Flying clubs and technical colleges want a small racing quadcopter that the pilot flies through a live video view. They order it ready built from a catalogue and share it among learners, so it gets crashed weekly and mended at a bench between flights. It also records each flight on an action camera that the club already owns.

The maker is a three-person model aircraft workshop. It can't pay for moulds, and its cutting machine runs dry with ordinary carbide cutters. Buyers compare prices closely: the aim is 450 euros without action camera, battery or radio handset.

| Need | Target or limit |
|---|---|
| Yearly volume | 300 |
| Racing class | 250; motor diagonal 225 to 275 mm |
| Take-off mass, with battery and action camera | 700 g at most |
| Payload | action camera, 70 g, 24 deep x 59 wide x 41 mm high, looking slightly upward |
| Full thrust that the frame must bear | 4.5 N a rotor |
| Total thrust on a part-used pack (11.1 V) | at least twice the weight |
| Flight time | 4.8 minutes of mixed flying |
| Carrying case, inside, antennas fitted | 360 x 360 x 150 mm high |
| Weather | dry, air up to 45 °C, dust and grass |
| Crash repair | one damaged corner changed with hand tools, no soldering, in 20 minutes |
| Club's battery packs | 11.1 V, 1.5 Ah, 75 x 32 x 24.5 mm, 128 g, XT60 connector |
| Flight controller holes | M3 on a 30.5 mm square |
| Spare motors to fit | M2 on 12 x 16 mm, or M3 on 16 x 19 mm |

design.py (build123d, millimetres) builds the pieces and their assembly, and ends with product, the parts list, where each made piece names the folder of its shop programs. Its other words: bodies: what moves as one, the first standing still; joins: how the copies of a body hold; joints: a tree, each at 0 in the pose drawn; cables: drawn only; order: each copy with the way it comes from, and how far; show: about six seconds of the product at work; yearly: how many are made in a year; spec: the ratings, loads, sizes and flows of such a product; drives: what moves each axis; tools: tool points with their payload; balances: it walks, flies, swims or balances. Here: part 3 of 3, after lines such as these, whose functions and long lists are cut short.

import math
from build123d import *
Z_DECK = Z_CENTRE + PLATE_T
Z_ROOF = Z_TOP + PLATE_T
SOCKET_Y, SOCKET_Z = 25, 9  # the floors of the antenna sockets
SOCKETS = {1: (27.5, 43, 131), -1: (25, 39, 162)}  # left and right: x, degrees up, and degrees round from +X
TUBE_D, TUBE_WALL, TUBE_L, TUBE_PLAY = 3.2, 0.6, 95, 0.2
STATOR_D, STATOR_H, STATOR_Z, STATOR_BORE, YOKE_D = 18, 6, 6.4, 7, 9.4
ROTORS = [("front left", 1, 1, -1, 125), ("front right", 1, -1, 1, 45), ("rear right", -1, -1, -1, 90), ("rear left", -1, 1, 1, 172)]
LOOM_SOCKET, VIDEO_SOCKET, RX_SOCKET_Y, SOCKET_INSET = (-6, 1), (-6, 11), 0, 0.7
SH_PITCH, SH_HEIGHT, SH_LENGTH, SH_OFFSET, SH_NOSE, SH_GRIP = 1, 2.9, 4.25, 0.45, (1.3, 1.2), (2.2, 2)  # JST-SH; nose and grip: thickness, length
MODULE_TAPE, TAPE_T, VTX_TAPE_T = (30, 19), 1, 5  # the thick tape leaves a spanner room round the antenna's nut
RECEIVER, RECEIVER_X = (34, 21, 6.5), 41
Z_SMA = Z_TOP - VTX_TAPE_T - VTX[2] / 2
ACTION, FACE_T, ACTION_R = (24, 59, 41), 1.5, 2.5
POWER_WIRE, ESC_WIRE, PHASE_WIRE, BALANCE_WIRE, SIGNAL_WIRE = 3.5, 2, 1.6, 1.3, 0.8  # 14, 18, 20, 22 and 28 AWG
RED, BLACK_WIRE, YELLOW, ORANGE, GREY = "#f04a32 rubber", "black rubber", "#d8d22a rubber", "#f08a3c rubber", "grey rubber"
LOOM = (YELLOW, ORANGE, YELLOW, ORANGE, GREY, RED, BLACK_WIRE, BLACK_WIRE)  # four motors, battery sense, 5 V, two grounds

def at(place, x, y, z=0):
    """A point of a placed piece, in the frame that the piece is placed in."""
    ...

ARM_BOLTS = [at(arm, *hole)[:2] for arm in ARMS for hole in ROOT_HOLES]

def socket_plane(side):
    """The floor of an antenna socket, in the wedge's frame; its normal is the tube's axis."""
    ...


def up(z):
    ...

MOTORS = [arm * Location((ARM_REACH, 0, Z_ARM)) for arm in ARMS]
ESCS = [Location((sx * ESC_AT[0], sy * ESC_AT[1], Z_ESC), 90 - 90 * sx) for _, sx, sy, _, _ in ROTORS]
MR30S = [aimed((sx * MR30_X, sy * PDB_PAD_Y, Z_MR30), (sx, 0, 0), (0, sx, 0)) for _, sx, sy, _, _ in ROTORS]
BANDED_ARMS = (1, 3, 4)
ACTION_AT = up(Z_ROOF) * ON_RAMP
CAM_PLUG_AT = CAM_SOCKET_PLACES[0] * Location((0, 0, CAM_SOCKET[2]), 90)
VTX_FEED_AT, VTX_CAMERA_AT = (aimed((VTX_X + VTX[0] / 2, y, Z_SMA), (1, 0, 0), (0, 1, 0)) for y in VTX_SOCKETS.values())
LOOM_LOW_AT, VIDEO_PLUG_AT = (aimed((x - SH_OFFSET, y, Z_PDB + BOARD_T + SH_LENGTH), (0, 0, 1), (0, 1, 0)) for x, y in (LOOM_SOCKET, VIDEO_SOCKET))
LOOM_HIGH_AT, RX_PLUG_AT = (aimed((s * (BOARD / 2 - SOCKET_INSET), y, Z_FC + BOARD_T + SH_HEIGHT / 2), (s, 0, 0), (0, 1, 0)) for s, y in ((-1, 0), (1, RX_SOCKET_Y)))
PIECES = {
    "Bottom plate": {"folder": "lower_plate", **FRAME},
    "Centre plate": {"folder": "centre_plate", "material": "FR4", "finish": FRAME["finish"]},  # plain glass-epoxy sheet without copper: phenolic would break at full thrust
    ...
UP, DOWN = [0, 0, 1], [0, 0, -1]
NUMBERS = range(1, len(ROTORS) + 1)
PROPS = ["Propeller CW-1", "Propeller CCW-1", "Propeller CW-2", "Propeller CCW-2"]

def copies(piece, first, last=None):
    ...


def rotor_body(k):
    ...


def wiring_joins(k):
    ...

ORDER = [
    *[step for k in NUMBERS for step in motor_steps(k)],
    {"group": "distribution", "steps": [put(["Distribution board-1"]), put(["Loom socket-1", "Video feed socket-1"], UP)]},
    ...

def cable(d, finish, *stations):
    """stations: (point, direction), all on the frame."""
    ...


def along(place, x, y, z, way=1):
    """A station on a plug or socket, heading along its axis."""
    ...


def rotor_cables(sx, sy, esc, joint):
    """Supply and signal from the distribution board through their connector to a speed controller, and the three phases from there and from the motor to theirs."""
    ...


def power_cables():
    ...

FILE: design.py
def signal_cables():
    aft, ahead, back = (-1, 0, 0), (1, 0, 0), SH_GRIP[1]
    under, rx_top = Z_DECK + 3.4, Z_DECK + TAPE_T + RECEIVER[2]
    found = []

    def through_deck(plug, lane):
        """From a plug on the distribution board up through the deck's window, and aft under the flight controller."""
        x, y, _ = at(plug, lane, 0)
        return y, [along(plug, lane, 0, back), ((x, y, under - 4), UP), ((x - 4, y, under), aft)]

    for k, finish in enumerate(LOOM):
        lane = (k - (len(LOOM) - 1) / 2) * SH_PITCH
        (y, rising), (x, _, z) = through_deck(LOOM_LOW_AT, lane), at(LOOM_HIGH_AT, lane, 0, back + 3)
        found.append(cable(SIGNAL_WIRE, finish, *rising, ((x, y, under), aft), ((x - (z - under) / 2, (y + lane) / 2, (z + under) / 2), UP), ((x, lane, z), ahead),
                           along(LOOM_HIGH_AT, lane, 0, back, -1)))
    for s, finish in ((1, RED), (-1, BLACK_WIRE)):
        y, rising = through_deck(VIDEO_PLUG_AT, s * SH_PITCH / 2)
        slack = ((-22, y - 1, under), aft), ((-28, y - 1, 25.5), UP), ((-21, y - 2, 32), (1, 0, 0.3)), ((-14, y - 4, 37), UP), ((-20, y - 6, Z_SMA), aft)
        found.append(cable(SIGNAL_WIRE, finish, *rising, *slack, along(VTX_FEED_AT, s * SH_PITCH / 2, 0, back, -1)))
    for k, finish in enumerate((YELLOW, RED, BLACK_WIRE)):
        lane = (k - 1) * SH_PITCH
        found.append(cable(SIGNAL_WIRE, finish, along(CAM_PLUG_AT, lane, 0, back), ((42, -10 + lane, 31), (-1, 0.2, 0.3)), ((5, -6 + lane, 40), (-1, 0, 0.15)),
                           along(VTX_CAMERA_AT, lane, 0, back, -1)))
        found.append(cable(SIGNAL_WIRE, finish, ((RECEIVER_X - 10, RX_SOCKET_Y + lane, rx_top), (-0.6, 0, 0.8)), along(RX_PLUG_AT, lane, 0, back, -1)))
    for side, (x, *_) in SOCKETS.items():
        socket = up(Z_ROOF) * socket_plane(side).location
        found.append(cable(SIGNAL_WIRE, GREY, ((RECEIVER_X - RECEIVER[0] / 2 + 1.5, side * RECEIVER[1] / 2, rx_top - 2), (-0.1, side, 0)),
                           ((x, side * SOCKET_Y, 36), UP), ((x + 0.4, side * (SOCKET_Y - 0.3), Z_ROOF + SOCKET_Z - 3), UP),
                           along(socket, 0, 0, 2), along(socket, 0, 0, TUBE_L - 4)))
    return found


product = {
    "name": "250-class FPV racing quadcopter",
    "yearly": 300,
    "pieces": PIECES,
    "bodies": {"frame": ["Bottom plate-1"], **{f"{r[0]} rotor": rotor_body(k) for k, r in zip(NUMBERS, ROTORS)}},
    "joins": [
        *[join for k in NUMBERS for join in wiring_joins(k)],
        *[[s, "Belly spacer-1", "glue"] for s in copies("Bolt sleeve", 1, len(ARM_BOLTS))],  # epoxy, so that they stay when an arm is out
        ["Heat spreader-1", "Bottom plate-1", "glue"],
        *[[t, "Camera wedge-1", "glue"] for t in copies("Antenna tube", 1, 2)],
        *[[t, held, "tie"] for t in copies("Camera tie", 1, 4) for held in ("Board camera-1", "Camera plate-1")],
        *[join for lead in ("Loom", "Video feed") for join in ([f"{lead} socket-1", "Distribution board-1", "solder"], [f"{lead} plug-1", f"{lead} socket-1", "press"])],  # the plugs hold by friction and pull out by hand
        ["Video feed plug-2", "Video transmitter-1", "press"], ["Camera plug-2", "Video transmitter-1", "press"], ["Camera plug-1", "Camera video socket-1", "press"],  # friction
        ["Camera pad-1", "Top plate-1", "glue"],  # the strip's own adhesive
        ["Camera video socket-1", "Board camera-1", "solder"], ["Camera menu socket-1", "Board camera-1", "solder"],
        *[[t, "Heat spreader-1", "glue"] for t in copies("Socket tape", 1, 2)],  # the tape's own adhesive
        *[[f"Controller socket-{k}", f"Socket tape-{1 if r[1] > 0 else 2}", "glue"] for k, r in zip(NUMBERS, ROTORS)],
        ["Receiver tape-1", "Centre plate-1", "glue"], ["Receiver-1", "Receiver tape-1", "glue"],  # the tape's own adhesive
        ["Transmitter tape-1", "Top plate-1", "glue"], ["Video transmitter-1", "Transmitter tape-1", "glue"],  # the tape's own adhesive
        ["Transmitter tie-1", "Top plate-1", "tie"], ["Transmitter tie-1", "Transmitter saddle-1", "tie"], ["Lead tie-1", "Lead sleeve-1", "tie"],
        ["Battery pad-1", "Top plate-1", "glue"],  # the hook half is stuck to the plate and the loop half to the pack
        ["Battery strap-1", "Top plate-1", "tie"], ["Battery strap-1", "Battery-1", "tie"],  # drawn tight through the buckle and closed by hook and loop
        ["Camera strap-1", "Camera wedge-1", "tie"], ["Camera strap-1", "Action camera-1", "tie"],  # drawn tight through the buckle and closed by hook and loop
        *[[f"Root band-{n}", f"Arm sleeve-{k}", "crimp"] for n, k in enumerate(BANDED_ARMS, 1)], ["Plug boot-1", "Power plug-1", "crimp"]],  # shrunk on by heat
    "joints": [{"name": f"{r[0]} propeller", "type": "hinge", "on": "frame", "moves": f"{r[0]} rotor", "at": at(m, 0, 0, STATOR_Z), "axis": [0, 0, r[3]]} for m, r in zip(MOTORS, ROTORS)],
    # 2,280 rpm/V gives, at the air gap, 0.034 N m at 8 A and 0.047 N m at 11.3 A. On 11.1 V the 5 x 3 propeller turns at 18,500 rpm and lifts about 375 g.
    # These ratings hold in the propeller's wash, for the three minutes that the pack lasts at full throttle.
    "drives": [{"joint": f"{r[0]} propeller", "by": [f"Motor stator-{k}", f"Rotor ring-{k}"], "rated": 0.034, "peak": 0.047, "speed": 111000} for k, r in zip(NUMBERS, ROTORS)],
    "tools": [{"on": "Camera wedge-1", "at": at(ACTION_AT, -ACTION[0] / 2, 0, 0), "payload_kg": 0.07}],
    "balances": True,
    # Rails
    #   11.1 V (12.6 V full), 33 A: battery, XT60 pair, 14 AWG leads, 50 A fuse on the distribution board. The XT60 pair is the switch; it is drawn open, as the craft stands between flights.
    #   The pack has no protection board, as flight packs have none: the fuse takes a short behind it, the board guard covers the two pads ahead of it,
    #   a buzzer warns of a low pack, and the pack is charged off the craft through its balance plug.
    #   5 V, 2 A: step-down converter on the distribution board; by the loom to the flight controller, and from there to the receiver. A diode at the loom's socket keeps USB power off the battery's rail.
    #   11.1 V filtered, 0.4 A behind a 1 A fuse: distribution board, two wires with a plug at each end to the video transmitter, and from there to the board camera.
    #   3.3 V: a regulator on the flight controller and one on each speed controller.
    # Loads and sensors
    #   Motors 1 to 4: a speed controller each (20 A in moving air), three 20 AWG phases along the arm with a 2 mm bullet connector in each. Position comes from the idle phase; no brakes, no encoders.
    #   Speed controllers: 18 AWG supply and one signal wire through a keyed MR30 connector from the distribution board, which takes the four signals from the loom. The spreader on the bottom plate is their heat sink.
    #   Gyro, accelerometer and buzzer: on the flight controller. Battery voltage: by the loom. Receiver: three wires to the flight controller, two antenna wires that end free in the tubes.
    #   Board camera: supply and video by three wires, with a plug at each end, to the transmitter. The action camera runs on its own cell.
    #   Stop: the radio disarms the motors, and so does a lost signal. Firmware is no part of this design: the flight controller is wired for the CC3D target of Betaflight,
    #   and the speed controllers for layout A of BLHeli_S. Pull-downs keep their bridges off while the processor is blank or in reset.
    "cables": [*[c for (_, sx, sy, _, _), esc, joint in zip(ROTORS, ESCS, MR30S) for c in rotor_cables(sx, sy, esc, joint)], *power_cables(), *signal_cables()],
    "order": ORDER,
    "show": [{"move": {f"{r[0]} propeller": 360 for r in ROTORS}, "seconds": 1.5},
             {"move": {f"{r[0]} propeller": 2520 for r in ROTORS}, "seconds": 2, "steady": True},
             {"move": {f"{r[0]} propeller": 3960 - 360 * r[1] for r in ROTORS}, "seconds": 1.2, "steady": True},
             {"move": {f"{r[0]} propeller": 5400 + 360 * (r[3] - r[1]) for r in ROTORS}, "seconds": 1.3, "steady": True}],
    "spec": {"grams": 600, "volts": 11.1, "run_hours": 0.08,
             "loads": [{"on": p, "newtons": 4.5, "way": UP} for p in PROPS],  # full thrust on a full pack
             "mates": [["Flight controller-1", "holes 30.5"]]},
}
